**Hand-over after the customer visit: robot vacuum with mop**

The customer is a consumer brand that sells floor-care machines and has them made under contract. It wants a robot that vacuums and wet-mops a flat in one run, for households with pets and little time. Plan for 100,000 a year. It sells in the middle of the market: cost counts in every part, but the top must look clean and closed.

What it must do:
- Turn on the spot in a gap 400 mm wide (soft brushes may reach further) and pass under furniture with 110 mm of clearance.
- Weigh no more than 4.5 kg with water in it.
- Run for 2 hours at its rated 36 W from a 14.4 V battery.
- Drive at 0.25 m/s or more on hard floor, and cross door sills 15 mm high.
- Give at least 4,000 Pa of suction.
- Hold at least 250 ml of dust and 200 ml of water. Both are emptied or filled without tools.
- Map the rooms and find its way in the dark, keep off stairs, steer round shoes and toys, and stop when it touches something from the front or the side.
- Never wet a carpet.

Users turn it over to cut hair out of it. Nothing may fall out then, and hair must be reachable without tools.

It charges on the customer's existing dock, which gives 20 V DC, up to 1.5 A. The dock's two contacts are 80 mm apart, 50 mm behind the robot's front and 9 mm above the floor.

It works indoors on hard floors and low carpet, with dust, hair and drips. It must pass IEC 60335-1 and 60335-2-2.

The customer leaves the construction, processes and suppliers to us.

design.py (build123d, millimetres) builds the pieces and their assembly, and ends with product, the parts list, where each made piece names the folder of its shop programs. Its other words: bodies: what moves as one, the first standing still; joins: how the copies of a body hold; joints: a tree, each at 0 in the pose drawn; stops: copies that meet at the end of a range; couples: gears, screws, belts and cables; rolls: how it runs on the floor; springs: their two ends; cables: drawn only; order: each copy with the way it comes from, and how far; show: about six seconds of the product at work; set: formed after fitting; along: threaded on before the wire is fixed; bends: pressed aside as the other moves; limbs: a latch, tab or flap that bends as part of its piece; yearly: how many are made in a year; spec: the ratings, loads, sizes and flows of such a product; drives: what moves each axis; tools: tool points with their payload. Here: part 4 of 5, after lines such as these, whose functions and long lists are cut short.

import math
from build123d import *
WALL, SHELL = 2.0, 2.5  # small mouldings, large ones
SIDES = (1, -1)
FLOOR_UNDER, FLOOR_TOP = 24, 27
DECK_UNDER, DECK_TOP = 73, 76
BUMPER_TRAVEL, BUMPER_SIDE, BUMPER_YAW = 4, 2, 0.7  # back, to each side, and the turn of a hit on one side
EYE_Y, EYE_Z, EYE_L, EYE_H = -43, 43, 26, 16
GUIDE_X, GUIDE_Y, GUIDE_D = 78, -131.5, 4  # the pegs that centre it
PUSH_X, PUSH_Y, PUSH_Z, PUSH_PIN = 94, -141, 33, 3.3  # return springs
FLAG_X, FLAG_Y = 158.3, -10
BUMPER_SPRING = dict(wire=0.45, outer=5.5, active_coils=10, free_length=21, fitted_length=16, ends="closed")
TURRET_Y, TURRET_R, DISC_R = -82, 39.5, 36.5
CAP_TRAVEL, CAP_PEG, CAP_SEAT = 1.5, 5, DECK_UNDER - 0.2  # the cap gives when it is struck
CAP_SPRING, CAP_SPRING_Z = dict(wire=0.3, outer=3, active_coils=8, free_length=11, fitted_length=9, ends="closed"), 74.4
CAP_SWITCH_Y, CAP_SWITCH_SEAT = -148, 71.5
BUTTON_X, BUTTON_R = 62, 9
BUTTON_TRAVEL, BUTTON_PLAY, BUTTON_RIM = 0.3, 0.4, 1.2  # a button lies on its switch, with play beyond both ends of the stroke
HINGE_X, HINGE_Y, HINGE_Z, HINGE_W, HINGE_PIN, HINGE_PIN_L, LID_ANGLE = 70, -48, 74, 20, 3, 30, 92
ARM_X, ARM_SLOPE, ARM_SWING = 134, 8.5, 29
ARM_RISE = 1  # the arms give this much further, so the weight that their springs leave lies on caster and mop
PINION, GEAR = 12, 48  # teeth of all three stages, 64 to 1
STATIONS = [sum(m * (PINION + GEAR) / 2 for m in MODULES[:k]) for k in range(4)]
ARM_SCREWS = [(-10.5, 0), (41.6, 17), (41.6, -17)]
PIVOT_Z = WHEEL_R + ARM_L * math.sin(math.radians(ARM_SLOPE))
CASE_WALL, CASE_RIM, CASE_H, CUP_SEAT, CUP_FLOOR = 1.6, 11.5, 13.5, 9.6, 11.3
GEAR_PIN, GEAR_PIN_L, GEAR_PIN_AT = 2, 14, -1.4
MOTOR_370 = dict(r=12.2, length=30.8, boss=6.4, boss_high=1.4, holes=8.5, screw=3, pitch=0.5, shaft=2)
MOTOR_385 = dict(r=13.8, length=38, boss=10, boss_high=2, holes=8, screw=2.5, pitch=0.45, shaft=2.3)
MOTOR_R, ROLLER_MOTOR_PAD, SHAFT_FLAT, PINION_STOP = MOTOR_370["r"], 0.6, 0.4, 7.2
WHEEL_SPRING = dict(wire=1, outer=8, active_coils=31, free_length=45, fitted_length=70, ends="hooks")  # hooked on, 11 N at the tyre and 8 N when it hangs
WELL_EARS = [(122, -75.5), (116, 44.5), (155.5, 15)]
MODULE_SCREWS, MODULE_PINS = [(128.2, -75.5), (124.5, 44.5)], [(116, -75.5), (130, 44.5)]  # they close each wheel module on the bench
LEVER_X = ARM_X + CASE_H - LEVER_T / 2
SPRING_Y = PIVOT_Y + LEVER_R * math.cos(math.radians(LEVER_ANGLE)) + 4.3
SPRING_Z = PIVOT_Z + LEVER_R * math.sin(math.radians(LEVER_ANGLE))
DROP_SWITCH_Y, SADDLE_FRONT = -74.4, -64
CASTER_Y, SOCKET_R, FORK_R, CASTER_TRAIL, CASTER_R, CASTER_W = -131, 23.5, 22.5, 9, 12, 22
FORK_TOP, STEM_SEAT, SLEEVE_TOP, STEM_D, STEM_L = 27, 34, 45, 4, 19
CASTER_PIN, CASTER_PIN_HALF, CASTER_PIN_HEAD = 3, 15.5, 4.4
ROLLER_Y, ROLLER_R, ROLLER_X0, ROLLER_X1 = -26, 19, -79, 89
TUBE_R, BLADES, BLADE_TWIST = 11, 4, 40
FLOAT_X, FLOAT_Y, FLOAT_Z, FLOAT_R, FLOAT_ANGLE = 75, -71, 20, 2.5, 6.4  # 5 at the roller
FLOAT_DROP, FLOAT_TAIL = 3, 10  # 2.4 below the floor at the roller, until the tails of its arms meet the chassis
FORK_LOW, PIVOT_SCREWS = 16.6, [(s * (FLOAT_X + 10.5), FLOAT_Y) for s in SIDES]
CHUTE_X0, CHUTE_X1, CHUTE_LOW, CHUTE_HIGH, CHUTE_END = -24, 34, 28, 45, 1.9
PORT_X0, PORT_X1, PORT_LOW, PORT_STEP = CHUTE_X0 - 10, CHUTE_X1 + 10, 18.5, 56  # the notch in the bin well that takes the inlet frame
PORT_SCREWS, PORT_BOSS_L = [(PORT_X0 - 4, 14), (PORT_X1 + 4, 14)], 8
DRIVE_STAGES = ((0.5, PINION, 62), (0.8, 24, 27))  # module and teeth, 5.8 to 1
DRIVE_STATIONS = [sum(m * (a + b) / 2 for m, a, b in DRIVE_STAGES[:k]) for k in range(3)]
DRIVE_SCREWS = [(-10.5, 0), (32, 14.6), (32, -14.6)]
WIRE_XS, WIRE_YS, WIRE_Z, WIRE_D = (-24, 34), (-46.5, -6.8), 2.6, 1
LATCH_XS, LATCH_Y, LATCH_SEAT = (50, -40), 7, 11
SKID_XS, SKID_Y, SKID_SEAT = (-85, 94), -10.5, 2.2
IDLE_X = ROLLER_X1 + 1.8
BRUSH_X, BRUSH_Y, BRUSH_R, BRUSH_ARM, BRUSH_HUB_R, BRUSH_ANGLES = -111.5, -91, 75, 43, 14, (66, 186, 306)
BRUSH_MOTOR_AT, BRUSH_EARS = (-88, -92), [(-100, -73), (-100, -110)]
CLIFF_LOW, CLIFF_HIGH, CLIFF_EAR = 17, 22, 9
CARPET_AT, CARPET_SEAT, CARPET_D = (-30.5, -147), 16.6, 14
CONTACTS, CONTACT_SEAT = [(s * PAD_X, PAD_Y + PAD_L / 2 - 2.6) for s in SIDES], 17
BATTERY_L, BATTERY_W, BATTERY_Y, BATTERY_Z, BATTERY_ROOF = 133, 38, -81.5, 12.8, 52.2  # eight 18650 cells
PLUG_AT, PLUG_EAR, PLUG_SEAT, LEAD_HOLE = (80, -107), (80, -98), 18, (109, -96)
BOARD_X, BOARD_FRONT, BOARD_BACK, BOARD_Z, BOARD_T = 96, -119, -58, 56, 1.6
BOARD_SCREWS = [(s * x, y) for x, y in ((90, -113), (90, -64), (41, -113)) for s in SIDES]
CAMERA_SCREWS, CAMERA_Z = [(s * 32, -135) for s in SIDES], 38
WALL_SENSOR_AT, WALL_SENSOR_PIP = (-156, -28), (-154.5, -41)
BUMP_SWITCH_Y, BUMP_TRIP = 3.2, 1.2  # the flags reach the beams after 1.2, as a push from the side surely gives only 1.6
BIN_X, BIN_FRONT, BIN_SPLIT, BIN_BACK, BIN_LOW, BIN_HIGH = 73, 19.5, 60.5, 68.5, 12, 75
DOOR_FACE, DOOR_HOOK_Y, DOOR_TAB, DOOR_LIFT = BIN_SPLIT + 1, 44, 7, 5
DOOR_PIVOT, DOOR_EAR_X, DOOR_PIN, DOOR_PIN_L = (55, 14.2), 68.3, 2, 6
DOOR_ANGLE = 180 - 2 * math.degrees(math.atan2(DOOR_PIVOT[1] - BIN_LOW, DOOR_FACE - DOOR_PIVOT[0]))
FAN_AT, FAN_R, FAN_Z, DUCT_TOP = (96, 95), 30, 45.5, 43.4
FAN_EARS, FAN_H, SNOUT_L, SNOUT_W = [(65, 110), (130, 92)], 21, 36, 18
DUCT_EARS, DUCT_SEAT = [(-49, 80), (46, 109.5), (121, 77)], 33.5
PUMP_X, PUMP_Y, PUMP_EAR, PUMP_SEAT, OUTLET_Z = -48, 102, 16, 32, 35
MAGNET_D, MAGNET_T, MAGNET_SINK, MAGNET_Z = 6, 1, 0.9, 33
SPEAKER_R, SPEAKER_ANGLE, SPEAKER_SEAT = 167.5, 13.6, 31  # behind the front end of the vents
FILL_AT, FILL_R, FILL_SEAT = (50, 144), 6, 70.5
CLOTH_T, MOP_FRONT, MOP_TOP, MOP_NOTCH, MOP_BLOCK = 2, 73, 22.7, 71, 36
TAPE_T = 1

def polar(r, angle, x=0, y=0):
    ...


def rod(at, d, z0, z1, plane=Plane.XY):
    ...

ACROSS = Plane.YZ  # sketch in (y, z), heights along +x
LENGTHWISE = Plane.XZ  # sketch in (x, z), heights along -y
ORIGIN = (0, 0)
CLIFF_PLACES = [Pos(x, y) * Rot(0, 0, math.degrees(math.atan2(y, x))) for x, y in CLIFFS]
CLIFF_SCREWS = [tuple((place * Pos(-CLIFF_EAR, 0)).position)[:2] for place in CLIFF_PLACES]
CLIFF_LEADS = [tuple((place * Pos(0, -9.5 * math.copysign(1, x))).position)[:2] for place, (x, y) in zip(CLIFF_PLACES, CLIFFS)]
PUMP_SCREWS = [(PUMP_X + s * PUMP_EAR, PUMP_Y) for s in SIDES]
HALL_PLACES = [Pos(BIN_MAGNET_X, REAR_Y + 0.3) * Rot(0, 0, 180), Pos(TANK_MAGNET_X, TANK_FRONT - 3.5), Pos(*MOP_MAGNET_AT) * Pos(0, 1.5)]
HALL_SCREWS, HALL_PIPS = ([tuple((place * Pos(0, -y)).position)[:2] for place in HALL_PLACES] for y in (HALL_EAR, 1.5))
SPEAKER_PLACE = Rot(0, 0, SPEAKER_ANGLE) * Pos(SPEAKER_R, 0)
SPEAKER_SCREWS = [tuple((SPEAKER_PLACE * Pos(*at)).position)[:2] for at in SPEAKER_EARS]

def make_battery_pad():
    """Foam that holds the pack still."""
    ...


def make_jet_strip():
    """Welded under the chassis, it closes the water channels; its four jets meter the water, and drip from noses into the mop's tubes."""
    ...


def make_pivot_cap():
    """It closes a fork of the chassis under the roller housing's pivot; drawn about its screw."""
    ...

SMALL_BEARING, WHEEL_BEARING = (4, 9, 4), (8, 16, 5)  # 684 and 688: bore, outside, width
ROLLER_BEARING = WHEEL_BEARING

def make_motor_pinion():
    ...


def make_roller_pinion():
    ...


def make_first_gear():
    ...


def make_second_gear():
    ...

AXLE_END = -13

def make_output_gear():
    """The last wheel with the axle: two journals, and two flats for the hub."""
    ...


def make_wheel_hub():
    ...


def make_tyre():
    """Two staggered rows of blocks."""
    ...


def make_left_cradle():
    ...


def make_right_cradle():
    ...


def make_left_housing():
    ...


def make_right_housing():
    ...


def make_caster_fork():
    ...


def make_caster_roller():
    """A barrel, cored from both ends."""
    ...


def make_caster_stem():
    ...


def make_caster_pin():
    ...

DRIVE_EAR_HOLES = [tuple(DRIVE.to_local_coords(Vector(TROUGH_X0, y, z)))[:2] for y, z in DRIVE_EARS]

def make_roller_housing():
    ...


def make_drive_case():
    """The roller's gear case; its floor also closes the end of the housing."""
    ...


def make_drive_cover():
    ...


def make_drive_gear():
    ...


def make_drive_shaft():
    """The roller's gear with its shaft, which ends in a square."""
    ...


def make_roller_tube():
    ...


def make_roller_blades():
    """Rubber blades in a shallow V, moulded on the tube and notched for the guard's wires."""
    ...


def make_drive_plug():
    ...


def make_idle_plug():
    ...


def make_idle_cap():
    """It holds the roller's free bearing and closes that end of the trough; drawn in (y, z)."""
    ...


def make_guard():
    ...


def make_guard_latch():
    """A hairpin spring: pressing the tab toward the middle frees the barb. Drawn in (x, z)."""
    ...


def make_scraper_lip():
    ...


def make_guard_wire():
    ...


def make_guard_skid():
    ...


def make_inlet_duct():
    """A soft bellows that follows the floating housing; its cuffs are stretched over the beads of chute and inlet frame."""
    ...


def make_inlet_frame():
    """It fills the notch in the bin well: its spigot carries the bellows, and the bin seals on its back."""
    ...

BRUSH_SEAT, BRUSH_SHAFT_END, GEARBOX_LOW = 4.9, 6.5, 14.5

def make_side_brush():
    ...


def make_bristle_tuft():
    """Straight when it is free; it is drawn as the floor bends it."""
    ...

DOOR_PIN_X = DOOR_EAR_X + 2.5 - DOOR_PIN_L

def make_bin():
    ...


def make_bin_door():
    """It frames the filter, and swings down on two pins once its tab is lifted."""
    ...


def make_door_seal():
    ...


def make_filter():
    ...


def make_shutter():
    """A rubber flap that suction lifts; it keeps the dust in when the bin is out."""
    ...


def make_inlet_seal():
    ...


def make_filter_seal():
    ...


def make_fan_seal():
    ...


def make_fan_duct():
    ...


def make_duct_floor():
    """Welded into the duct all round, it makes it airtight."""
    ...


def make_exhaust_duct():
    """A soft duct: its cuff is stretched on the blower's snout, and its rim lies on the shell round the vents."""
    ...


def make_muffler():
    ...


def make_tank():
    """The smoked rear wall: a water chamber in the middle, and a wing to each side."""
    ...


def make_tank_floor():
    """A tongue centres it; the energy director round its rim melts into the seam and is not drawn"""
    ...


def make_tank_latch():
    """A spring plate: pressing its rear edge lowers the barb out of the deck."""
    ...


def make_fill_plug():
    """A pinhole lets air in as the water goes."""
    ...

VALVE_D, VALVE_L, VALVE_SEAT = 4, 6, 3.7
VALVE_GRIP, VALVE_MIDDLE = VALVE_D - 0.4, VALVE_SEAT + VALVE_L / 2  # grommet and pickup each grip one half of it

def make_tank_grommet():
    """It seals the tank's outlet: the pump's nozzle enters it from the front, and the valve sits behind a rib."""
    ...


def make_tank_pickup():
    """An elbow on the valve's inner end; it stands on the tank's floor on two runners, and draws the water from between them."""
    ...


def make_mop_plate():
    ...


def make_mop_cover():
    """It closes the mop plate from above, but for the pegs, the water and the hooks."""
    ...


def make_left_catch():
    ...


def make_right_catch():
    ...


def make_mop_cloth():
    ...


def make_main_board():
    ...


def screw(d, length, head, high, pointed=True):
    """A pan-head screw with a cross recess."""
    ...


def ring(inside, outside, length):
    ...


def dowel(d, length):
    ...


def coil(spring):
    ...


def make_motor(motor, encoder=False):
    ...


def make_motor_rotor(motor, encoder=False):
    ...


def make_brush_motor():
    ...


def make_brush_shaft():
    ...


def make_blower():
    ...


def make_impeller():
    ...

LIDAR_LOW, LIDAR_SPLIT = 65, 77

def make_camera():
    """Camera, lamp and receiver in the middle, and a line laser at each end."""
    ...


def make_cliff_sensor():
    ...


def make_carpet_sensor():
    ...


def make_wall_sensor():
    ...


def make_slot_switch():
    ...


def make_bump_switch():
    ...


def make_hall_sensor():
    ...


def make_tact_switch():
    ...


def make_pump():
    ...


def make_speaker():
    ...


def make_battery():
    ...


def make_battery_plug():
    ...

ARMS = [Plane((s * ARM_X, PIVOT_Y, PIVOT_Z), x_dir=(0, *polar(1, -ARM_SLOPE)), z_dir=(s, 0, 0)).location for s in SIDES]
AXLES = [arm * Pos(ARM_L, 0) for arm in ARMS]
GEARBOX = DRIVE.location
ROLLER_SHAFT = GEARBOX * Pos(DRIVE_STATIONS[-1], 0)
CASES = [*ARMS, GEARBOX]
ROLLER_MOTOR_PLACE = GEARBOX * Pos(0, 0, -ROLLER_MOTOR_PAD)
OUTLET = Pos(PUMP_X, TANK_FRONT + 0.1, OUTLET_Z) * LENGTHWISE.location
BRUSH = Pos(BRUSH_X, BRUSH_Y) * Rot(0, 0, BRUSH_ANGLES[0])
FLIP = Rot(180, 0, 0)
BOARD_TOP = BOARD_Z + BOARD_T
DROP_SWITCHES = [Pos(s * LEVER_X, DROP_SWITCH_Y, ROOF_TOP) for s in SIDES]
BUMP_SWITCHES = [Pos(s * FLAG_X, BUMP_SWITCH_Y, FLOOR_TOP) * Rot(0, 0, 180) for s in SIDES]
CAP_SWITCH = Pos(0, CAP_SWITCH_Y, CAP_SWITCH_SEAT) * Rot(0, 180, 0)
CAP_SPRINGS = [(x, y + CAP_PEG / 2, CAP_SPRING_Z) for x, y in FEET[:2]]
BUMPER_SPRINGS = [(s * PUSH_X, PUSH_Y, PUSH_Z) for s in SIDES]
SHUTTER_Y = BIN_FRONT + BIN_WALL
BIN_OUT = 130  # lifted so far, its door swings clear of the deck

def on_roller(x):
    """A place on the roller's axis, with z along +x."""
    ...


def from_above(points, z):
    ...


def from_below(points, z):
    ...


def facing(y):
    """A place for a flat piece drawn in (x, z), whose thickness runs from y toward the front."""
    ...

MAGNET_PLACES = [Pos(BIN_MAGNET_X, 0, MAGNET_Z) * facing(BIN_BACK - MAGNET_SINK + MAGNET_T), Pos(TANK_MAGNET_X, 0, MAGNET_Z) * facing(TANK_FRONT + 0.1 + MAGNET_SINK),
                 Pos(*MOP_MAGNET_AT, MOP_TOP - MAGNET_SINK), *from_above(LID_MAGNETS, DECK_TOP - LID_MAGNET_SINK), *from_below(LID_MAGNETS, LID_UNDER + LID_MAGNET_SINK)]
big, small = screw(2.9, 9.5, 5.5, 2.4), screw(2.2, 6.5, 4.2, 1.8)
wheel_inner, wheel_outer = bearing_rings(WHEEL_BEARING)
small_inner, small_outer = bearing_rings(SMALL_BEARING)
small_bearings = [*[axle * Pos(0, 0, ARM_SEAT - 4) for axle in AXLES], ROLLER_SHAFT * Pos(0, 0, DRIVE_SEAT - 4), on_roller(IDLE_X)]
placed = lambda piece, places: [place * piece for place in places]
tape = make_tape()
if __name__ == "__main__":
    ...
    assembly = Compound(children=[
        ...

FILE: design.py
        *placed(make_motor_rotor(MOTOR_370, True), ARMS),  # Wheel rotor
        *placed(screw(3, 5, 5.6, 2.4, False), [arm * Pos(0, s * MOTOR_370["holes"], CASE_WALL) for arm in ARMS for s in SIDES]),  # Motor screw
        *placed(make_motor_pinion(), ARMS),  # Motor pinion
        *placed(dowel(GEAR_PIN, GEAR_PIN_L), [*[arm * Pos(s, 0, GEAR_PIN_AT) for arm in ARMS for s in STATIONS[1:3]], GEARBOX * Pos(DRIVE_STATIONS[1], 0, GEAR_PIN_AT)]),  # Gear pin
        *placed(make_first_gear(), [arm * Pos(STATIONS[1], 0) for arm in ARMS]),  # First gear
        *placed(make_second_gear(), [arm * Pos(STATIONS[2], 0) for arm in ARMS]),  # Second gear
        *placed(make_output_gear(), AXLES),  # Output gear
        *placed(wheel_inner, [axle * Pos(0, 0, CASE_WALL - WHEEL_BEARING[2]) for axle in AXLES]),  # Wheel bearing inner
        *placed(wheel_outer, [axle * Pos(0, 0, CASE_WALL - WHEEL_BEARING[2]) for axle in AXLES]),  # Wheel bearing outer
        *placed(small_inner, small_bearings),  # Small bearing inner
        *placed(small_outer, small_bearings),  # Small bearing outer
        *placed(small, [case * Pos(*at, CUP_FLOOR) for case, screws in zip(CASES, (ARM_SCREWS, ARM_SCREWS, DRIVE_SCREWS)) for at in screws]),  # Case screw
        *placed(make_wheel_hub(), AXLES),  # Wheel hub
        *placed(make_tyre(), AXLES),  # Tyre
        *placed(big, [axle * Pos(0, 0, AXLE_END - WALL) * FLIP for axle in AXLES]),  # Hub screw
        Location() * make_left_cradle(),  # Left cradle-1
        Location() * make_right_cradle(),  # Right cradle-1
        Location() * make_left_housing(),  # Left wheel housing-1
        Location() * make_right_housing(),  # Right wheel housing-1
        *placed(screw(2.9, 13, 5.5, 2.4), from_above([(s * x, y) for s in SIDES for x, y in WELL_EARS], PIVOT_Z + WALL)),  # Well screw
        *placed(small, from_above([(s * x, y) for s in SIDES for x, y in MODULE_SCREWS], PIVOT_Z + WALL)),  # Module screw
        *placed(coil(WHEEL_SPRING), [Pos(s * LEVER_X, SPRING_Y, SPRING_Z) * Rot(-90, 0, 0) for s in SIDES]),  # Wheel spring
        *placed(make_slot_switch(), [*DROP_SWITCHES, CAP_SWITCH]),  # Slot switch
        *placed(make_bump_switch(), BUMP_SWITCHES),  # Bump switch
        *placed(small, [place * Pos(0, 0, 2) for place in (*DROP_SWITCHES, CAP_SWITCH, *BUMP_SWITCHES)]),  # Switch screw
        Pos(0, CASTER_Y) * make_caster_fork(),  # Caster fork-1
        Pos(0, CASTER_Y + CASTER_TRAIL, CASTER_R) * ACROSS.location * make_caster_roller(),  # Caster roller-1
        Pos(CASTER_PIN_HALF, CASTER_Y + CASTER_TRAIL, CASTER_R) * ACROSS.location * make_caster_pin(),  # Caster pin-1
        Pos(0, CASTER_Y, SLEEVE_TOP + 0.2) * make_caster_stem(),  # Caster stem-1
        Location() * make_roller_housing(),  # Roller housing-1
        GEARBOX * make_drive_case(),  # Drive case-1
        GEARBOX * make_drive_cover(),  # Drive cover-1
        *placed(big, [GEARBOX * Pos(*at, CASE_WALL) for at in DRIVE_EAR_HOLES]),  # Drive screw
        ROLLER_MOTOR_PLACE * make_motor(MOTOR_385),  # Roller motor-1
        ROLLER_MOTOR_PLACE * make_motor_rotor(MOTOR_385),  # Roller rotor-1
        *placed(screw(2.5, 5, 5, 2.1, False), [GEARBOX * Pos(0, s * MOTOR_385["holes"], CASE_WALL) for s in SIDES]),  # Roller motor screw
        GEARBOX * make_roller_pinion(),  # Roller pinion-1
        GEARBOX * Pos(DRIVE_STATIONS[1], 0) * make_drive_gear(),  # Drive gear-1
        ROLLER_SHAFT * make_drive_shaft(),  # Drive shaft-1
        ROLLER_SHAFT * Pos(0, 0, CASE_WALL - ROLLER_BEARING[2]) * wheel_inner,  # Roller bearing inner-1
        ROLLER_SHAFT * Pos(0, 0, CASE_WALL - ROLLER_BEARING[2]) * wheel_outer,  # Roller bearing outer-1
        on_roller(ROLLER_X0 + 1.2) * make_roller_tube(),  # Roller tube-1
        on_roller(ROLLER_X0 + 1.2) * Rot(0, 0, BLADE_TWIST) * make_roller_blades(),  # Roller blades-1
        on_roller(ROLLER_X0) * make_drive_plug(),  # Drive plug-1
        on_roller(ROLLER_X1) * FLIP * make_idle_plug(),  # Idle plug-1
        Pos(IDLE_X, ROLLER_Y) * ACROSS.location * make_idle_cap(),  # Idle cap-1
        *placed(make_pivot_cap(), [Pos(*at, FORK_LOW) * Rot(0, 0, a) for at, a in zip(PIVOT_SCREWS, (0, 180))]),  # Pivot cap
        *placed(small, from_below(PIVOT_SCREWS, FORK_LOW - WALL)),  # Pivot screw
        Location() * make_inlet_duct(),  # Inlet duct-1
        Location() * make_inlet_frame(),  # Inlet frame-1
        *placed(small, from_above(PORT_SCREWS, PORT_STEP + WALL)),  # Frame screw
        Location() * make_guard(),  # Guard-1
        *placed(make_guard_latch(), [Pos(x, LATCH_Y) * Rot(0, 0, a) * LENGTHWISE.location for x, a in zip(LATCH_XS, (0, 180))]),  # Guard latch
        Location() * make_scraper_lip(),  # Scraper lip-1
        *placed(make_guard_wire(), [Pos(x, WIRE_YS[0], WIRE_Z) for x in WIRE_XS]),  # Guard wire
        *placed(make_guard_skid(), [Pos(x, SKID_Y, SKID_SEAT - 1) for x in SKID_XS]),  # Guard skid
        Location() * make_brush_motor(),  # Brush motor-1
        BRUSH * make_brush_shaft(),  # Brush shaft-1
        *placed(big, from_below(BRUSH_EARS, FLOOR_UNDER - WALL)),  # Brush motor screw
        BRUSH * make_side_brush(),  # Side brush-1
        *placed(make_bristle_tuft(), [Pos(BRUSH_X, BRUSH_Y) * Rot(0, 0, a) for a in BRUSH_ANGLES]),  # Bristle tuft
        BRUSH * Pos(0, 0, BRUSH_SEAT) * FLIP * screw(2.5, 6, 5, 2.1, False),  # Brush screw-1
        Location() * make_bin(),  # Bin-1
        Location() * make_bin_door(),  # Bin door-1
        *placed(dowel(DOOR_PIN, DOOR_PIN_L), [Pos(s * DOOR_PIN_X, *DOOR_PIVOT) * Rot(0, s * 90, 0) for s in SIDES]),  # Door pin
        facing(DOOR_FACE) * make_door_seal(),  # Door seal-1
        Location() * make_filter(),  # Filter-1
        facing(SHUTTER_Y + 0.5) * make_shutter(),  # Shutter-1
        facing(BIN_FRONT) * make_inlet_seal(),  # Inlet seal-1
        facing(BIN_BACK + 2) * make_filter_seal(),  # Filter seal-1
        Location() * make_fan_duct(),  # Fan duct-1
        Location() * make_duct_floor(),  # Duct floor-1
        *placed(big, from_above(DUCT_EARS, DUCT_SEAT + WALL)),  # Duct screw
        Pos(*FAN_AT, DUCT_TOP) * make_fan_seal(),  # Fan seal-1
        Pos(*FAN_AT) * make_blower(),  # Blower-1
        Pos(*FAN_AT) * make_impeller(),  # Impeller-1
        *placed(big, from_above(FAN_EARS, FAN_Z + 4)),  # Blower screw
        Location() * make_exhaust_duct(),  # Exhaust duct-1
        Location() * make_muffler(),  # Muffler-1
        Location() * make_tank(),  # Tank-1
        Location() * make_tank_floor(),  # Tank floor-1
        Location() * make_tank_latch(),  # Tank latch-1
        Pos(*FILL_AT, FILL_SEAT) * make_fill_plug(),  # Fill plug-1
        OUTLET * make_tank_grommet(),  # Tank grommet-1
        OUTLET * Pos(0, 0, -VALVE_SEAT - VALVE_L) * ring(2.4, VALVE_D, VALVE_L),  # Tank valve-1
        OUTLET * Pos(0, 0, -VALVE_MIDDLE) * make_tank_pickup(),  # Tank pickup-1
        Pos(PUMP_X, PUMP_Y) * make_pump(),  # Pump-1
        *placed(small, from_above(PUMP_SCREWS, PUMP_SEAT + WALL)),  # Pump screw
        Location() * make_jet_strip(),  # Jet strip-1
        Location() * make_mop_plate(),  # Mop plate-1
        Location() * make_mop_cover(),  # Mop cover-1
        Location() * make_left_catch(),  # Left catch-1
        Location() * make_right_catch(),  # Right catch-1
        Pos(0, 0, CLOTH_T + TAPE_T / 2) * tape,  # Hook tape-1
        Pos(0, 0, CLOTH_T) * tape,  # Loop tape-1
        Location() * make_mop_cloth(),  # Mop cloth-1
        Pos(0, BATTERY_Y, BATTERY_Z) * make_battery(),  # Battery-1
        Pos(0, BATTERY_Y, BATTERY_ROOF - 2) * make_battery_pad(),  # Battery pad-1
        Location() * make_battery_plug(),  # Battery plug-1
        Pos(*PLUG_EAR, PLUG_SEAT - WALL) * FLIP * small,  # Plug screw-1
        Pos(0, 0, BOARD_Z) * make_main_board(),  # Main board-1
        *placed(make_tact_switch(), [Pos(s * BUTTON_X, TURRET_Y, BOARD_TOP) for s in SIDES]),  # Tact switch
        *placed(rod(ORIGIN, 3.5, 2.5, 5), [Pos(s * BUTTON_X, TURRET_Y, BOARD_TOP) for s in SIDES]),  # Switch plunger
        *placed(small, from_above(BOARD_SCREWS, BOARD_TOP)),  # Board screw
        Location() * make_camera(),  # Camera-1
        *placed(big, from_above(CAMERA_SCREWS, CAMERA_Z + WALL)),  # Camera screw
        *placed(make_cliff_sensor(), CLIFF_PLACES),  # Cliff sensor
        *placed(small, from_below(CLIFF_SCREWS, CLIFF_HIGH - 1.5)),  # Cliff screw
        Pos(*CARPET_AT) * make_carpet_sensor(),  # Carpet sensor-1
        Location() * make_wall_sensor(),  # Wall sensor-1
        *placed(make_hall_sensor(), HALL_PLACES),  # Hall sensor
        *placed(small, from_above([WALL_SENSOR_AT, *HALL_SCREWS], PUMP_SEAT + WALL)),  # Sensor screw
        *placed(rod(ORIGIN, MAGNET_D, 0, MAGNET_T), MAGNET_PLACES),  # Magnet
        SPEAKER_PLACE * make_speaker(),  # Speaker-1
        *placed(small, from_above(SPEAKER_SCREWS, SPEAKER_SEAT + WALL)),  # Speaker screw
    ])


# ======== Product

X, Y, Z = (1, 0, 0), (0, 1, 0), (0, 0, 1)
RIGHT, FRONT, BELOW = (-1, 0, 0), (0, -1, 0), (0, 0, -1)
WHITE, BLACK, SMOKE = "#f4f4f6 plastic", "#1c1c1e plastic", "#3c3a3a plastic"
HANDS = (("left", "Left", 1, 1), ("right", "Right", 2, -1))


def copies(name, *numbers):
    return [f"{name}-{n}" for n in numbers]


def first(count, name):
    return copies(name, *range(1, count + 1))


def where(place):
    return list(place.position)


def put(names, way=None, travel=20, **more):
    return {"put": [names] if isinstance(names, str) else names, **({"from": way, "travel": travel} if way else {}), **more}


def hinge(name, on, at, axis=X, **more):
    return {"name": name, "type": "hinge", "on": on, "moves": name, "at": list(at), "axis": axis, **more}


def slide(name, at, axis, span, **more):
    return {"name": name, "type": "slide", "on": "frame", "moves": name, "at": list(at), "axis": axis, "range": span, **more}


def lead(d, colour, corners, start="frame"):
    """A cable along straight runs, with bends of a little over three diameters."""
    points = [Vector(p) for p in corners]
    ways = [(b - a).normalized() for a, b in zip(points, points[1:])]
    through = [(points[0], ways[0])]
    for point, a, b in zip(points[1:], ways, ways[1:]):
        back = 3.1 * d * math.tan(math.radians(a.get_angle(b)) / 2)
        through += [(point - a * back, a), (point + b * back, b)]
    through.append((points[-1], ways[-1]))
    through = [t for k, t in enumerate(through) if k == 0 or (t[0] - through[k - 1][0]).length > 1]
    return {"d": d, "finish": colour, "through": [[start if k == 0 else "frame", [round(v, 2) for v in p], [round(v, 3) for v in w]] for k, (p, w) in enumerate(through)]}


# Keyed sockets on the main board: middle of the row of pins
SOCKETS = {"battery": (80, -96), "dock": (64.5, -114), "camera": (52, -114), "brush": (-91.5, -96), "carpet": (-63.4, -114.5), "lidar": (-52.5, -114),
           "left wheel": (77, -63), "blower": (60, -63), "right wheel": (-78, -63), "roller": (-65.5, -63), "pump": (-48, -63), "speaker": (-40.5, -63),
           "wall": (-91.5, -105.5), "cap": (45, -84), "bin": (-52, -80), "tank": (-52, -88.5), "mop": (-45, -84),
           **{f"{side} {name}": (s * x, y) for side, _, _, s in HANDS
              for name, x, y in (("front cliff", 73, -114.5), ("middle cliff", 82, -114.5), ("rear cliff", 91.5, -85), ("bump", 91.5, -76.5), ("drop", 84, -85))}}


def into(socket, z, along=0, across=0):
    x, y = SOCKETS[socket]
    return [(x + across, y + along, z), (x + across, y + along, BOARD_TOP + 0.5)]


def pair(d, corners, apart=2):
    """A red and a black core side by side, to two neighbouring pins."""
    upright = corners[0][2] != corners[1][2]
    level = [k == len(corners) - 1 or (k == 0 and upright) for k in range(len(corners))]
    return [lead(d, "red rubber", [(x - apart / 2, y, z) for x, y, z in corners]),
            lead(d, "black rubber", [(x + apart / 2, y, z - d * (not same)) for (x, y, z), same in zip(corners, level)])]


def side_leads(side, n, s):
    a, b, c = CLIFF_LEADS[n - 1::2]
    high = DECK_UNDER - 1.4
    over_spring = [(s * 154, -34, high), (s * 103, -36, high)]
    plus, minus, encoder = (where(ARMS[n - 1] * Pos(x, s * y, -MOTOR_370["length"] - z)) for x, y, z in ((0, 9, 3.4), (0, -9, 3.4), (5, 8, 1.2)))
    wheel = [lead(1.3, f"{colour} rubber", [at, (s * x, *at[1:]), (s * x, at[1], z), *into(f"{side} wheel", z, across=pin)], f"{side} arm")
             for colour, at, x, z, pin in (("red", plus, 94, 69, -4), ("black", minus, 92, 67.5, -2), ("grey", encoder, 96, 66, 2))]
    return [*wheel,
            lead(1.5, "yellow rubber", [(*a, CLIFF_HIGH), (*a, 32), (s * 76, -127, 36), (s * 76, -127, 69), *into(f"{side} front cliff", 69)]),
            lead(1.5, "yellow rubber", [(*b, CLIFF_HIGH), (*b, 69), *into(f"{side} middle cliff", 69)]),
            lead(1.5, "yellow rubber", [(*c, CLIFF_HIGH), (*c, high), *over_spring, *into(f"{side} rear cliff", high)]),
            lead(1.5, "blue rubber", [(s * FLAG_X, BUMP_SWITCH_Y - 3.8, FLOOR_TOP + 6.5), (s * FLAG_X, BUMP_SWITCH_Y - 3.8, high), *over_spring, *into(f"{side} bump", high)]),
            lead(1.5, "blue rubber", [(s * (LEVER_X - 5), DROP_SWITCH_Y + 3.8, 65), (s * 106, DROP_SWITCH_Y + 3.8, 69), *into(f"{side} drop", 69)])]


def hall_lead(name, k):
    """It runs along the right wheel's well, beside the two others."""
    (x, y), lane, z = HALL_PIPS[k], -103.2 - 1.8 * k, 69.5
    return lead(1.5, "green rubber", [(x, y, FLOOR_TOP + 10), (x, y, z), (-81, min(y + 1, 100), z), (lane, 60, z), (lane, -55 - 2 * k, z), (SOCKETS[name][0], -66 - 2 * k, z), *into(name, z)])


def motor_threads(motor):
    return [{"male": False, "d": motor["screw"], "pitch": motor["pitch"], "from": [0, s * motor["holes"], 0], "to": [0, s * motor["holes"], -4]} for s in SIDES]


def arm_steps(side, Side, n, s):
    out, inward = (s, 0, 0), (-s, 0, 0)
    return [{"group": f"{side} tyre", "steps": [put(f"Wheel hub-{n}"), put(f"Tyre-{n}", inward, 25)]},
            {"group": f"{side} arm", "steps": [
                put(f"Arm case-{n}"), put([f"Wheel bearing outer-{n}", f"Wheel bearing inner-{n}"], out), put(copies("Gear pin", 2 * n - 1, 2 * n), out),
                put([f"Wheel motor-{n}", f"Wheel rotor-{n}"], inward, 40), put(copies("Motor screw", 2 * n - 1, 2 * n), out), put(f"Motor pinion-{n}", out),
                put(f"Output gear-{n}", out, 30), put(f"First gear-{n}", out), put(f"Second gear-{n}", out),
                put([f"Small bearing outer-{n}", f"Small bearing inner-{n}"], out), put(f"{Side} arm cover-1", out), put(copies("Case screw", 3 * n - 2, 3 * n - 1, 3 * n), out),
                put(f"@{side} tyre", inward, 40), put(f"Hub screw-{n}", inward)]},
            {"group": f"{side} module", "steps": [
                put(f"{Side} cradle-1"), put(f"@{side} arm", Z, 50), put(f"{Side} wheel housing-1", Z, 40), put(copies("Module screw", 2 * n - 1, 2 * n), Z, 40),
                put(f"Wheel spring-{n}", Z), put(f"Slot switch-{n}", Z), put(f"Switch screw-{n}", Z)]},
            put(f"@{side} module", Z, 80), put(copies("Well screw", 3 * n - 2, 3 * n - 1, 3 * n), Z, 40)]


made = {
    "Chassis": ("PC-ABS V0", WHITE), "Top shell": ("PC-ABS V0", WHITE), "Front panel": ("PC-ABS", WHITE), "Lid": ("PC-ABS", WHITE), "Hinge arm": ("PC-ABS", WHITE), "Button": ("PC", "#e6e4e4 plastic"),
    "Turret cap": ("PC-ABS", WHITE), "Cap disc": ("aluminium 5052-H32", "aluminium"), "Bumper": ("PC-ABS", WHITE), "Front window": ("PC", BLACK), "Side window": ("PC", BLACK),
    "Bumper strip": ("PC-ABS", WHITE), "Bumper spring": ("stainless steel 304", "stainless steel"), "Bottom cover": ("PC-ABS V0", WHITE), "Charge pad": ("brass C260", "nickel"),
    "Arm case": ("PA6-GF30", BLACK), "Left arm cover": ("PA6-GF30", BLACK), "Right arm cover": ("PA6-GF30", BLACK), "Motor pinion": ("acetal (POM)", "white plastic"),
    "First gear": ("PA6", "#e8e2c8 plastic"), "Second gear": ("acetal (POM)", "white plastic"), "Output gear": ("PA6", "#e8e2c8 plastic"), "Wheel hub": ("ABS", BLACK), "Tyre": ("TPE", "black rubber"),
    **{f"{side} {name}": ("PC-ABS", BLACK) for side in ("Left", "Right") for name in ("cradle", "wheel housing")}, "Wheel spring": ("stainless steel 304", "stainless steel"),
    "Caster fork": ("PA6", WHITE), "Caster roller": ("acetal (POM)", BLACK), "Caster stem": ("cold-heading steel C10C", "zinc steel"), "Caster pin": ("cold-heading steel C10C", "zinc steel"),
    "Roller pinion": ("acetal (POM)", "white plastic"), "Door seal": ("foam", "dark grey foam"), "Battery pad": ("foam", "dark grey foam"), "Duct floor": ("ABS", BLACK),
    "Roller housing": ("ABS", "#2c2c2e plastic"), "Drive case": ("PA6-GF30", BLACK), "Drive cover": ("PA6-GF30", BLACK), "Drive gear": ("PA6", "#e8e2c8 plastic"), "Drive shaft": ("acetal (POM)", "white plastic"),
    "Roller tube": ("ABS", BLACK), "Roller blades": ("TPE", "black rubber"), "Drive plug": ("ABS", BLACK), "Idle plug": ("ABS", BLACK), "Idle cap": ("ABS", WHITE), "Inlet duct": ("rubber EPDM", "black rubber"),
    "Guard": ("ABS", WHITE), "Guard latch": ("ABS", BLACK), "Scraper lip": ("rubber NR", "black rubber"), "Guard wire": ("stainless steel 304", "stainless steel"), "Guard skid": ("rubber", "black rubber"),
    "Side brush": ("TPU", BLACK), "Bin": ("ABS", "clear"), "Bin door": ("ABS", "clear"), "Shutter": ("rubber", "black rubber"), "Inlet seal": ("foam", "dark grey foam"), "Filter seal": ("foam", "dark grey foam"),
    "Fan duct": ("ABS", BLACK), "Fan seal": ("foam", "dark grey foam"), "Tank": ("ABS", SMOKE), "Tank floor": ("ABS", SMOKE), "Tank latch": ("ABS", BLACK), "Fill plug": ("silicone", "grey rubber"),
    "Tank grommet": ("silicone", "grey rubber"), "Tank pickup": ("silicone", "grey rubber"), "Mop plate": ("ABS", WHITE), "Mop cover": ("ABS", WHITE), "Left catch": ("ABS", BLACK), "Right catch": ("ABS", BLACK), "Mop cloth": ("fabric", "#ddd43e fabric"), "Main board": ("FR4", "green plastic"),
    "Cap spring": ("stainless steel 304", "stainless steel"), "Pivot cap": ("acetal (POM)", "white plastic"), "Inlet frame": ("ABS", BLACK), "Exhaust duct": ("rubber EPDM", "black rubber"), "Jet strip": ("PC-ABS V0", WHITE),
}
formed_after_fitting = ("Guard wire", "Charge pad")
WHEEL_MOTOR = "brushed DC motor 370, 14.4 V 3 W, 5200 rpm, with Hall encoder"
ROLLER_MOTOR = "brushed DC motor 385, 14.4 V 12 W, 7500 rpm"
BRUSH_MOTOR = "brushed DC motor 14.4 V 1.5 W with gearbox 50 to 1, 180 rpm"
BLOWER = "blower with brushless motor, driver and speed signal, 14.4 V 22 W, 33000 rpm, 5000 Pa"
LIDAR = "lidar unit 5 V 1.5 W, 360 degrees, with brushless motor and encoder"
TAPE = "hook-and-loop fastener, hook side self-adhesive"
TACT = "tactile switch 6 x 6 x 5, 24 V 50 mA, with return dome"
bought = {
    **{name: {"bought": "TAPPING 2.9x9.5"} for name in ("Post screw", "Cover screw", "Hub screw", "Drive screw", "Brush motor screw", "Duct screw", "Blower screw", "Camera screw")},

    **{name: {"bought": "TAPPING 2.2x6.5"} for name in ("Lidar screw", "Panel screw", "Strip screw", "Case screw", "Switch screw", "Pump screw", "Board screw", "Cliff screw", "Sensor screw", "Speaker screw",
                                                        "Plug screw", "Module screw", "Pivot screw", "Frame screw")},
    "Cap screw": {"bought": "thread-forming screw 2.2 x 4.5 with flange head 7.5", "finish": "zinc steel", "material": "steel", "grams": 0.5,
                  "threads": [{"male": True, "d": 2.2, "pitch": -0.8, "from": [0, 0, 0], "to": [0, 0, -4.5]}]},
    **{f"{name} bearing {part}": {"bought": f"BEARING {number}"} for name, number in (("Wheel", 688), ("Small", 684), ("Roller", 688)) for part in ("inner", "outer")},
    "Motor screw": {"bought": "ISO7045 M3x5"}, "Roller motor screw": {"bought": "ISO7045 M2.5x5"}, "Brush screw": {"bought": "ISO7045 M2.5x6"},  # each has a locking patch, which is not drawn
    "Gear pin": {"bought": "ISO2338 2x14"}, "Hinge pin": {"bought": "ISO2338 3x30"}, "Well screw": {"bought": "TAPPING 2.9x13"},
    "Door pin": {"bought": "knurled pin 2 x 6", "finish": "stainless steel", "material": "stainless steel 304", "grams": 0.15},  # the knurl at its inner end bites into the bin and is not drawn
    "Wheel motor": {"bought": WHEEL_MOTOR, "finish": "zinc steel", "material": "steel", "grams": 57, "threads": motor_threads(MOTOR_370)},
    "Wheel rotor": {"bought": WHEEL_MOTOR, "finish": "steel", "material": "steel", "grams": 3},
    "Roller motor": {"bought": ROLLER_MOTOR, "finish": "zinc steel", "material": "steel", "grams": 94, "threads": motor_threads(MOTOR_385)},
    "Roller rotor": {"bought": ROLLER_MOTOR, "finish": "steel", "material": "steel", "grams": 1.4},
    "Brush motor": {"bought": BRUSH_MOTOR, "finish": "dark grey plastic", "material": "steel", "grams": 70},
    "Brush shaft": {"bought": BRUSH_MOTOR, "finish": "brass", "material": "brass", "grams": 5, "threads": [{"male": False, "d": 2.5, "pitch": 0.45, "from": [0, 0, BRUSH_SHAFT_END], "to": [0, 0, 13]}]},
    "Bristle tuft": {"bought": "tuft of nylon filaments 0.15 x 36", "finish": "#55565a plastic", "material": "PA6", "grams": 0.2, "flexible": True},
    "Blower": {"bought": BLOWER, "finish": BLACK, "material": "PBT-GF30", "grams": 130}, "Impeller": {"bought": BLOWER, "finish": "grey plastic", "material": "PBT-GF30", "grams": 45},
    "Lidar base": {"bought": LIDAR, "finish": BLACK, "material": "PC", "grams": 115}, "Lidar head": {"bought": LIDAR, "finish": "#303032 plastic", "material": "PC", "grams": 60},
    "Battery": {"bought": "lithium-ion pack 14.4 V 5.2 Ah, 4S2P 18650, with protection board and thermistor", "finish": "blue plastic", "grams": 400},
    "Battery plug": {"bought": "keyed wire-to-wire plug and socket, 3 poles, 10 A, with mounting ear", "finish": "white plastic", "material": "PA6", "grams": 4},
    "Contact pin": {"bought": "spring contact pin 3 x 17.5, stroke 2.5, 3 A, with collar and knurled barrel", "finish": "brass", "material": "brass", "grams": 0.7},
    "Tank valve": {"bought": "check valve cartridge 4 x 6, opens at 3 kPa", "finish": "white plastic", "material": "PP", "grams": 0.1},
    "Camera": {"bought": "camera module with two line lasers and dock receiver, 5 V 1 W", "finish": BLACK, "material": "PC", "grams": 45},
    "Cliff sensor": {"bought": "infrared cliff sensor 3.3 V", "finish": "#2a2626 plastic", "material": "PC", "grams": 3},
    "Carpet sensor": {"bought": "ultrasonic carpet sensor 300 kHz, 5 V", "finish": "aluminium", "material": "aluminium", "grams": 4},
    "Wall sensor": {"bought": "infrared distance sensor 3.3 V", "finish": BLACK, "material": "PC", "grams": 5},
    "Slot switch": {"bought": "slotted optical sensor 3.3 V", "finish": BLACK, "material": "PC", "grams": 1},
    "Bump switch": {"bought": "slotted optical sensor 3.3 V, gap 8", "finish": BLACK, "material": "PC", "grams": 1},
    "Hall sensor": {"bought": "Hall switch in its holder, 3.3 V, 2 mT", "finish": BLACK, "material": "PC", "grams": 0.8},
    "Magnet": {"bought": "neodymium disc magnet 6 x 1, nickel-plated", "finish": "nickel", "grams": 0.2},
    "Muffler": {"bought": "open-cell filter foam 33 x 36 x 5, 20 pores an inch", "finish": "dark grey foam", "material": "foam", "grams": 0.2},
    "Tact switch": {"bought": TACT, "finish": "steel", "grams": 0.3}, "Switch plunger": {"bought": TACT, "finish": BLACK, "grams": 0.05},
    "Pump": {"bought": "dosing pump 5 V 1 W, 10 ml a minute, with check valves", "finish": "white plastic", "material": "PP", "grams": 40},
    "Speaker": {"bought": "loudspeaker 20 mm in its box, 8 ohm 1 W", "finish": BLACK, "grams": 14},
    "Filter": {"bought": "pleated filter cartridge 82 x 40 x 9, class E11", "finish": "white plastic", "material": "paper", "grams": 14},
    "Hook tape": {"bought": TAPE, "finish": "white fabric", "material": "fabric", "grams": 6}, "Loop tape": {"bought": TAPE, "finish": "white fabric", "material": "fabric", "grams": 5},
}

bodies = {
    "frame": ["Chassis-1"],
    "lid": ["Lid-1", *first(2, "Hinge arm"), *copies("Magnet", 6, 7)],
    "bumper": ["Bumper-1", "Front window-1", "Side window-1", "Bumper strip-1", *first(7, "Strip screw")],
    "cap": ["Turret cap-1", "Cap disc-1", *first(3, "Cap screw")],
    "lidar": ["Lidar head-1"],
    "fan": ["Impeller-1"],
    "caster": ["Caster fork-1", "Caster pin-1", "Caster stem-1"],
    "caster roller": ["Caster roller-1"],
    "side brush": ["Brush shaft-1", "Side brush-1", "Brush screw-1", *first(3, "Bristle tuft")],
    "roller housing": ["Roller housing-1", "Drive case-1", "Drive cover-1", *first(2, "Drive screw"), "Roller motor-1", *first(2, "Roller motor screw"), "Gear pin-5", *copies("Case screw", 7, 8, 9),
                       "Roller bearing outer-1", *copies("Small bearing outer", 3, 4), "Idle cap-1", "Guard-1", *first(2, "Guard latch"), "Scraper lip-1", *first(2, "Guard wire"), *first(2, "Guard skid")],
    "roller": ["Drive shaft-1", "Roller bearing inner-1", *copies("Small bearing inner", 3, 4), "Roller tube-1", "Roller blades-1", "Drive plug-1", "Idle plug-1"],
    "roller gear": ["Drive gear-1"],
    "roller rotor": ["Roller rotor-1", "Roller pinion-1"],
    "bin": ["Bin-1", "Inlet seal-1", *first(2, "Door pin")],
    "bin door": ["Bin door-1", "Door seal-1", "Filter-1", "Filter seal-1", "Magnet-1"],
    "shutter": ["Shutter-1"],
}
joins = [
    *[[arm, "Lid-1", "weld"] for arm in first(2, "Hinge arm")], ["Cap disc-1", "Turret cap-1", "glue"], ["Front window-1", "Bumper-1", "glue"], ["Side window-1", "Bumper-1", "glue"],
    *[[pad, "Bottom cover-1", "stake"] for pad in first(2, "Charge pad")], *[[pin, "Chassis-1", "press"] for pin in first(2, "Contact pin")],
    ["Battery pad-1", "Chassis-1", "glue"], ["Duct floor-1", "Fan duct-1", "weld"], ["Door seal-1", "Bin door-1", "glue"], *[[switch, "Main board-1", "solder"] for switch in first(2, "Tact switch")],
    ["Caster pin-1", "Caster fork-1", "press"], ["Caster stem-1", "Caster fork-1", "press"],
    ["Gear pin-5", "Drive case-1", "press"], ["Roller pinion-1", "Roller rotor-1", "press"], ["Roller bearing outer-1", "Drive case-1", "press"], ["Roller bearing inner-1", "Drive shaft-1", "press"],
    ["Small bearing outer-3", "Drive cover-1", "press"], ["Small bearing inner-3", "Drive shaft-1", "press"], ["Small bearing outer-4", "Idle cap-1", "press"], ["Small bearing inner-4", "Idle plug-1", "press"],
    ["Roller blades-1", "Roller tube-1", "overmould"], ["Drive plug-1", "Roller tube-1", "glue"], ["Idle plug-1", "Roller tube-1", "glue"], ["Inlet duct-1", "Inlet frame-1", "press"],
    ["Carpet sensor-1", "Chassis-1", "press"], ["Jet strip-1", "Chassis-1", "weld"], ["Exhaust duct-1", "Blower-1", "press"], ["Muffler-1", "Exhaust duct-1", "glue"],
    *[[magnet, other, "glue"] for magnet, other in zip(first(7, "Magnet"), ("Bin door-1", "Tank-1", "Mop cover-1", "Top shell-1", "Top shell-1", "Lid-1", "Lid-1"))],
    *[[latch, other, how] for latch in first(2, "Guard latch") for other, how in (("Guard-1", "weld"), ("Roller housing-1", "snap"))],
    ["Scraper lip-1", "Guard-1", "glue"], *[[wire, "Guard-1", "stake"] for wire in first(2, "Guard wire")], *[[skid, "Guard-1", "glue"] for skid in first(2, "Guard skid")],
    *[[tuft, "Side brush-1", "overmould"] for tuft in first(3, "Bristle tuft")],
    *[[pin, "Bin-1", "press"] for pin in first(2, "Door pin")], ["Filter-1", "Bin door-1", "press"], ["Shutter-1", "Bin-1", "glue"], ["Inlet seal-1", "Bin-1", "glue"], ["Filter seal-1", "Bin door-1", "glue"], ["Fan seal-1", "Fan duct-1", "glue"],
    ["Tank floor-1", "Tank-1", "weld"], ["Tank latch-1", "Tank-1", "weld"], ["Tank latch-1", "Top shell-1", "snap"], ["Fill plug-1", "Tank-1", "press"],
    ["Tank grommet-1", "Tank-1", "press"], ["Tank valve-1", "Tank grommet-1", "press"], ["Tank pickup-1", "Tank valve-1", "press"],
    *[[catch, other, how] for catch in ("Left catch-1", "Right catch-1") for other, how in (("Mop plate-1", "weld"), ("Chassis-1", "snap"))],
    ["Mop cover-1", "Mop plate-1", "weld"], ["Hook tape-1", "Mop plate-1", "glue"], ["Loop tape-1", "Mop cloth-1", "sew"],
]
joints = [
    hinge("lid", "frame", (0, HINGE_Y, HINGE_Z), range=[0, LID_ANGLE], holds_by="hand"),
    slide("bumper", (0, GUIDE_Y, PUSH_Z), Y, {"slide": [0, BUMPER_TRAVEL], "turn": [-BUMPER_YAW, BUMPER_YAW]}, type="turn-slide", about=Z, after={"bumper.slide": BUMPER_TRAVEL / 2}),
    slide("cap", (0, TURRET_Y, DECK_TOP), Y, [0, CAP_TRAVEL]),
    hinge("lidar", "frame", (0, TURRET_Y, LIDAR_SPLIT), Z),
    hinge("fan", "frame", (*FAN_AT, FAN_Z + 22), Z),
    hinge("caster", "frame", (0, CASTER_Y, SLEEVE_TOP - 5), Z),
    hinge("caster roller", "caster", (0, CASTER_Y + CASTER_TRAIL, CASTER_R)),
    hinge("side brush", "frame", (BRUSH_X, BRUSH_Y, GEARBOX_LOW + 3), Z),
    hinge("roller housing", "frame", (0, FLOAT_Y, FLOAT_Z), range=[-FLOAT_DROP, FLOAT_ANGLE], holds_by="load", lifted=True),  # its weight presses roller and lip on the floor
    hinge("roller", "roller housing", (0, ROLLER_Y, ROLLER_R)),
    hinge("roller gear", "roller housing", where(GEARBOX * Pos(DRIVE_STATIONS[1], 0, 6))),
    hinge("roller rotor", "roller housing", where(GEARBOX)),
    slide("bin", (0, BIN_SPLIT, BIN_LOW), Z, [0, BIN_OUT], comes_out=True, holds_by="hand", after={"lid": LID_ANGLE}),
    hinge("bin door", "bin", (0, *DOOR_PIVOT), RIGHT, range=[0, DOOR_ANGLE], holds_by=["Bin door-1", "Bin-1"], after={"lid": LID_ANGLE, "bin": BIN_OUT, "door tab": DOOR_LIFT}),
    hinge("shutter", "bin", (0, SHUTTER_Y, CHUTE_HIGH + 6), range=[0, 60], flexes="Shutter-1", holds_by="load"),  # it bends in a curve below its glued edge
]
limbs = [{"name": "door tab", "of": "Bin door-1", "box": [[-DOOR_TAB - 1, DOOR_HOOK_Y - 8, BIN_HIGH + 0.1], [DOOR_TAB + 1, DOOR_FACE - 0.1, BIN_HIGH + 3]], "at": [0, DOOR_FACE, BIN_HIGH + 1], "axis": RIGHT,
          "range": [0, DOOR_LIFT], "after": {"lid": LID_ANGLE}}]
stops = [
    {"joint": "lid", "at": 0, "between": ["Lid-1", "Top shell-1"]}, {"joint": "lid", "at": LID_ANGLE, "between": ["Hinge arm-1", "Front panel-1"]},
    {"joint": "bin", "at": 0, "between": ["Bin-1", "Chassis-1"]}, {"joint": "bin door", "at": DOOR_ANGLE, "between": ["Bin door-1", "Bin-1"]},
    *[{"joint": "bumper.slide", "at": at, "between": ["Bumper strip-1", "Chassis-1"]} for at in (0, BUMPER_TRAVEL)], {"joint": "bumper.slide", "at": BUMPER_TRAVEL, "between": ["Bumper-1", "Top shell-1"]},
    *[{"joint": "cap", "at": at, "between": ["Turret cap-1", "Top shell-1"]} for at in (0, CAP_TRAVEL)],
    *[{"joint": "roller housing", "at": at, "between": ["Roller housing-1", "Chassis-1"]} for at in (-FLOAT_DROP, FLOAT_ANGLE)],
]
couples = [
    {"follows": "roller gear", "drive": "roller", "ratio": -DRIVE_STAGES[1][2] / DRIVE_STAGES[1][1], "between": ["Drive gear-1", "Drive shaft-1"]},
    {"follows": "roller rotor", "drive": "roller gear", "ratio": -DRIVE_STAGES[0][2] / PINION, "between": ["Roller pinion-1", "Drive gear-1"]},
]
drives = [
    {"joint": "roller", "by": ["Roller motor-1", "Roller rotor-1"], "rated": 0.06, "peak": 0.2, "speed": 7500},
    {"joint": "side brush", "by": ["Brush motor-1", "Brush shaft-1"], "rated": 0.03, "peak": 0.1, "speed": 1080},
    {"joint": "lidar", "by": ["Lidar base-1", "Lidar head-1"], "rated": 0.004, "peak": 0.01, "speed": 1980},
    {"joint": "fan", "by": ["Blower-1", "Impeller-1"], "rated": 0.005, "peak": 0.012, "speed": 198000},  # 88 m/s at the tips of its vanes
]
springs = [{"copy": f"{name} spring-{n}", "from": [name.lower(), [x, y, z]], "to": ["frame", [x, y + spring["fitted_length"], z]]}
           for name, spring, places in (("Bumper", BUMPER_SPRING, BUMPER_SPRINGS), ("Cap", CAP_SPRING, CAP_SPRINGS)) for n, (x, y, z) in enumerate(places, 1)]
for side, Side, n, s in HANDS:
    arm, wheel, button = f"{side} arm", f"{side} wheel", f"{side} button"
    bodies |= {
        arm: [f"Arm case-{n}", f"{Side} arm cover-1", f"Wheel motor-{n}", f"Wheel bearing outer-{n}", f"Small bearing outer-{n}", *copies("Gear pin", 2 * n - 1, 2 * n),
              *copies("Motor screw", 2 * n - 1, 2 * n), *copies("Case screw", 3 * n - 2, 3 * n - 1, 3 * n)],
        wheel: [f"{name}-{n}" for name in ("Output gear", "Wheel hub", "Tyre", "Hub screw", "Wheel bearing inner", "Small bearing inner")],
        f"{side} second gear": [f"Second gear-{n}"], f"{side} first gear": [f"First gear-{n}"], f"{side} rotor": [f"Wheel rotor-{n}", f"Motor pinion-{n}"],
        button: [f"Button-{n}", f"Switch plunger-{n}"],  # the button only lies on the plunger, whose dome lifts both
    }
    joins += [[f"{a}-{n}", f"{b}-{n}", "press"] for a, b in (("Motor pinion", "Wheel rotor"), ("Wheel bearing outer", "Arm case"), ("Wheel bearing inner", "Output gear"), ("Small bearing inner", "Output gear"))]
    joins += [[f"Small bearing outer-{n}", f"{Side} arm cover-1", "press"], [f"Tyre-{n}", f"Wheel hub-{n}", "overmould"], *[[pin, f"Arm case-{n}", "press"] for pin in copies("Gear pin", 2 * n - 1, 2 * n)]]
    train = [(wheel, "Output gear"), (f"{side} second gear", "Second gear"), (f"{side} first gear", "First gear"), (f"{side} rotor", "Motor pinion")]
    joints += [hinge(arm, "frame", where(ARMS[n - 1]), range=[-ARM_SWING, ARM_RISE], holds_by="load", lifted=True), slide(button, (s * BUTTON_X, TURRET_Y, DECK_UNDER), Z, [-BUTTON_TRAVEL, BUTTON_PLAY]),
               *[hinge(name, arm, where(ARMS[n - 1] * Pos(station, 0, 4))) for (name, _), station in zip(train, STATIONS[::-1])]]
    couples += [{"follows": b[0], "drive": a[0], "ratio": -GEAR / PINION, "between": [f"{b[1]}-{n}", f"{a[1]}-{n}"]} for a, b in zip(train, train[1:])]
    stops += [{"joint": arm, "at": ARM_RISE, "between": [f"Arm case-{n}", f"{Side} wheel housing-1"]}, {"joint": arm, "at": -ARM_SWING, "between": [f"{Side} arm cover-1", f"{Side} wheel housing-1"]},
              {"joint": button, "at": BUTTON_PLAY, "between": [f"Button-{n}", "Front panel-1"]}, {"joint": button, "at": -BUTTON_TRAVEL, "between": [f"Switch plunger-{n}", f"Tact switch-{n}"]}]
    drives.append({"joint": wheel, "by": [f"Wheel motor-{n}", f"Wheel rotor-{n}"], "rated": 0.25, "peak": 0.8, "speed": 480})
    springs.append({"copy": f"Wheel spring-{n}", "from": [arm, [s * LEVER_X, SPRING_Y, SPRING_Z]], "to": ["frame", [s * LEVER_X, SPRING_Y + WHEEL_SPRING["fitted_length"], SPRING_Z]]})

order = [
    put("Chassis-1"), put(["Jet strip-1", *first(6, "Cliff sensor"), "Carpet sensor-1", *first(2, "Contact pin"), "Battery plug-1"], BELOW), put([*first(6, "Cliff screw"), "Plug screw-1"], BELOW),
    put("Battery pad-1", BELOW, 45),
    {"group": "caster", "steps": [put("Caster fork-1"), put("Caster roller-1", BELOW, 25), put("Caster pin-1", X, 45)]},
    put("@caster", BELOW, 30), put("Caster stem-1", Z, 50),
    *[step for hand in HANDS for step in arm_steps(*hand)],
    put([*first(2, "Bump switch"), *first(3, "Hall sensor")], Z, 50), put(copies("Switch screw", 4, 5), Z, 50),
    put(["Brush motor-1", "Brush shaft-1"], BELOW, 45), put(first(2, "Brush motor screw"), BELOW),
    {"group": "fan duct", "steps": [put("Fan duct-1"), put("Duct floor-1", BELOW)]},
    put("@fan duct", Z, 55), put(first(3, "Duct screw"), Z, 50), put("Fan seal-1", Z, 35),
    {"group": "blower", "steps": [put(["Blower-1", "Impeller-1"]), put("Exhaust duct-1", X), put("Muffler-1", X)]},
    put("@blower", Z, 45), put(first(2, "Blower screw"), Z, 40),
    put(["Pump-1", "Speaker-1", "Camera-1", "Wall sensor-1"], Z, 55), put([*first(2, "Pump screw"), *first(2, "Speaker screw"), *first(2, "Camera screw"), *first(4, "Sensor screw")], Z, 50),
    {"group": "board", "steps": [put("Main board-1"), put(["Tact switch-1", "Switch plunger-1"], Z), put(["Tact switch-2", "Switch plunger-2"], Z)]},
    put("@board", Z, 25), put(first(6, "Board screw"), Z, 25),
    {"group": "roller housing", "steps": [
        put("Drive case-1"), put(["Roller bearing outer-1", "Roller bearing inner-1"], RIGHT), put("Gear pin-5", RIGHT), put(["Roller motor-1", "Roller rotor-1"], X, 15),
        put(first(2, "Roller motor screw"), RIGHT), put("Roller pinion-1", RIGHT), put("Drive gear-1", RIGHT), put("Drive shaft-1", RIGHT, 30),
        put(["Small bearing outer-3", "Small bearing inner-3"], RIGHT), put("Drive cover-1", RIGHT), put(copies("Case screw", 7, 8, 9), RIGHT),
        put("Roller housing-1", X, 45), put(first(2, "Drive screw"), RIGHT, 30), put("Inlet duct-1", Y)]},
    put("@roller housing", BELOW, 60), put(first(2, "Pivot cap"), BELOW), put(first(2, "Pivot screw"), BELOW),
    put("Inlet frame-1", path=[[0, 12, 0], [0, 0, 60]]), put(first(2, "Frame screw"), Z),
    {"group": "roller", "steps": [put("Roller tube-1"), put("Roller blades-1", X, 170), put("Drive plug-1", RIGHT), put("Idle plug-1", X),
                                  put(["Small bearing outer-4", "Small bearing inner-4"], X), put("Idle cap-1", X)]},
    put("@roller", path=[[4.2, 0, 0], [0, 0, -45]]),
    {"group": "guard", "steps": [put("Guard-1"), put(first(2, "Guard latch"), Z, 25), put("Scraper lip-1", Z, 25), put([*first(2, "Guard wire"), *first(2, "Guard skid")], BELOW)]},
    put("@guard", path=[[0, -1.3, 0], [0, 0, -30]]),
    {"group": "bin", "steps": [put("Bin-1"), put("Shutter-1", Y, 50), put("Inlet seal-1", FRONT),
                               {"group": "door", "steps": [put("Bin door-1"), put(["Filter-1", "Door seal-1"], FRONT), put(["Filter seal-1", "Magnet-1"], Y)]},
                               put("@door", Y, 35), put("Door pin-1", X), put("Door pin-2", RIGHT)]},
    put("@bin", Z, 70),
    {"group": "top", "steps": [
        put("Top shell-1"), put(["Lidar base-1", "Lidar head-1"], BELOW, 80), put(first(4, "Lidar screw"), BELOW), put("Turret cap-1", Z, 35), put(first(3, "Cap screw"), BELOW),
        put("Slot switch-3", BELOW), put("Switch screw-3", BELOW), put([*first(2, "Cap spring"), "Cap disc-1", *first(2, "Button"), *copies("Magnet", 4, 5)], Z, 40),
        {"group": "lid", "steps": [put("Lid-1"), put(first(2, "Hinge arm"), BELOW), put(copies("Magnet", 6, 7), BELOW), put("Hinge pin-1", X, 30), put("Hinge pin-2", RIGHT, 30)]},
        put("@lid", Z, 45), put("Front panel-1", Z, 30), put(first(8, "Panel screw"), BELOW)]},
    put("@top", Z, 60), put(first(6, "Post screw"), BELOW, 70),
    {"group": "bumper", "steps": [put("Bumper-1"), put("Front window-1", Y, 30), put("Side window-1", X)]},
    put(first(2, "Bumper spring"), FRONT), put("@bumper", FRONT, 190), put("Bumper strip-1", BELOW, 35), put(first(7, "Strip screw"), BELOW, 30),
    put("Battery-1", BELOW, 55),
    {"group": "bottom cover", "steps": [put("Bottom cover-1"), put(first(2, "Charge pad"), BELOW)]},
    put("@bottom cover", BELOW, 30), put(first(6, "Cover screw"), BELOW, 25),
    {"group": "side brush", "steps": [put("Side brush-1"), *[put(f"Bristle tuft-{k + 1}", (*polar(1, a), 0), 10) for k, a in enumerate(BRUSH_ANGLES)]]},
    put("@side brush", BELOW), put("Brush screw-1", BELOW),
    {"group": "tank", "steps": [put("Tank-1"), {"group": "outlet", "steps": [put("Tank grommet-1"), put("Tank valve-1", Y)]}, put("@outlet", FRONT),
                                put("Tank pickup-1", path=[[0, 6, 0], [0, 0, -25]]), put("Tank floor-1", BELOW), put(["Tank latch-1", "Fill plug-1"], Z), put("Magnet-2", FRONT)]},
    put("@tank", Y, 75),
    {"group": "mop", "steps": [put("Mop plate-1"), put(["Left catch-1", "Right catch-1"], Z, 30), put("Mop cover-1", Z), put("Magnet-3", Z), put(["Hook tape-1", "Loop tape-1"], BELOW), put("Mop cloth-1", BELOW)]},
    put("@mop", BELOW, 35),
]

# Rails: the pack gives 14.4 V through a 5 A fuse and the main switch, a transistor that the left button closes and the processor holds; 2.5 A in use, and only the charger's leakage when off.
# A converter on the main board gives 5 V, 2 A, from the pack or the dock, and a regulator 3.3 V, 0.5 A.
# The dock's 20 V, 1.5 A comes through the two pads, their contact pins and a diode to the charger, which it also enables; the charger feeds the pack ahead of the main switch.
# 14.4 V: each wheel motor has an H-bridge that limits it to 0.8 A, and that the processor switches off once the driven motor's encoder has stood still for 0.2 s; roller and side brush have a transistor, a shunt, a diode and a resettable fuse each (1.1 and 0.2 A); the blower (1.6 A) has its own driver.
# 5 V: navigation computer, lidar, camera, carpet sensor, pump (by a transistor) and the speaker's amplifier.
# 3.3 V: processor, gyroscope, encoders, and the cliff, wall, bumper, cap, drop, bin, tank and mop sensors.
# There are no brakes and no emergency stop: the drop sensors and the watchdog take the inputs of all drivers low, and the power button opens the main switch.
# Each cable ends in a keyed plug of its own, which passes the hole that its lead does. The plugs are not drawn, and the three or four cores to a sensor, encoder, lidar or camera are one line
cables = [
    *[cable for side, _, n, s in HANDS for cable in side_leads(side, n, s)],
    *[lead(d, f"{colour} rubber", corners) for colour, d, k in (("red", 1.8, -2), ("white", 1, 0), ("black", 1.8, 2)) for corners in (
        [(50 - k, BATTERY_Y - 18.2, PLUG_SEAT + 1), (50 - k, PLUG_AT[1] - k, PLUG_SEAT + 1), (PLUG_AT[0] - 10, PLUG_AT[1] - k, PLUG_SEAT)],
        [(PLUG_AT[0] + 10, PLUG_AT[1] - k, PLUG_SEAT), *[(LEAD_HOLE[0], LEAD_HOLE[1] - 2 * k, z) for z in (PLUG_SEAT, BOARD_TOP + 5)], (BOARD_X - 4, LEAD_HOLE[1] - 2 * k, BOARD_TOP + 5),
         into("battery", 0, along=-2 * k)[1]])],
    *[hall_lead(name, k) for k, name in enumerate(("bin", "tank", "mop"))],
    lead(1.5, "blue rubber", [(5, CAP_SWITCH_Y + 3.8, 68), (33, CAP_SWITCH_Y + 3.8, 68), (36, -120, 68), (45, -100, 68), (75, -100, 68), (75, -72, 68), (45, -72, 68), *into("cap", 68)]),  # with a loop, like the lidar's
    lead(1.4, "red rubber", [(*CONTACTS[0], FLOOR_TOP + 2), (*CONTACTS[0], 38), (56, -122, 44), (56, -124, 66), *into("dock", 66, across=-1)]),
    lead(1.4, "black rubber", [(*CONTACTS[1], FLOOR_TOP + 2), (*CONTACTS[1], 38), (-56, -122, 44), (-56, -124, 63), (-50, -137, 63), (50, -137, 63), *into("dock", 64, across=1)]),
    lead(2.2, "grey rubber", [(48, -145.5, 60), (48, -145.5, 68), (52, -130, 68), *into("camera", 68)]),
    lead(2, "grey rubber", [(*polar(35, 160, 0, TURRET_Y), 67), (-77, -70, 67), (-77, -99, 67), (-55, -99, 67), *into("lidar", 67)]),  # with a loop, so that the top lifts before it is unplugged
    lead(1.5, "white rubber", [(*CARPET_AT, FLOOR_UNDER), (*CARPET_AT, 31), (-52, -139, 33), (-67, -125, 36), (-67, -125, 66), *into("carpet", 66)]),
    lead(1.5, "white rubber", [(WALL_SENSOR_AT[0], EYE_Y, EYE_Z + 6), (WALL_SENSOR_AT[0], EYE_Y, 71.5), (-103, -38, 71.5), *into("wall", 71.5)]),
    *[lead(1.3, f"{colour} rubber", [(*at, 46), (-108, at[1], 46), (-108, at[1], 68), *into("brush", 68, along=s)])
      for colour, s, at in zip(("red", "black"), SIDES, (polar(MOTOR_R, a, *BRUSH_MOTOR_AT) for a in (170, 190)))],
    *[lead(1.4, f"{colour} rubber", [*[where(ROLLER_MOTOR_PLACE * Pos(0, s * 9, -MOTOR_385["length"] - z)) for z in (3.4, 10)], (-37, -30, 60 + s), (-54, -46, 67 + s), *into("roller", 67 + s, across=-s)], "roller housing")
      for colour, s in zip(("red", "black"), SIDES)],
    *pair(1.4, [(FAN_AT[0], FAN_AT[1] - 17, 70), (FAN_AT[0], 4, 70), (52, -8, 66), (52, -52, 66), *into("blower", 66, across=-2)]),
    lead(1.4, "orange rubber", [(FAN_AT[0] + 3, FAN_AT[1] - 16.7, 70), (FAN_AT[0] + 3, 1, 70), (55, -11, 66), (55, -51, 66), *into("blower", 66, across=2)]),
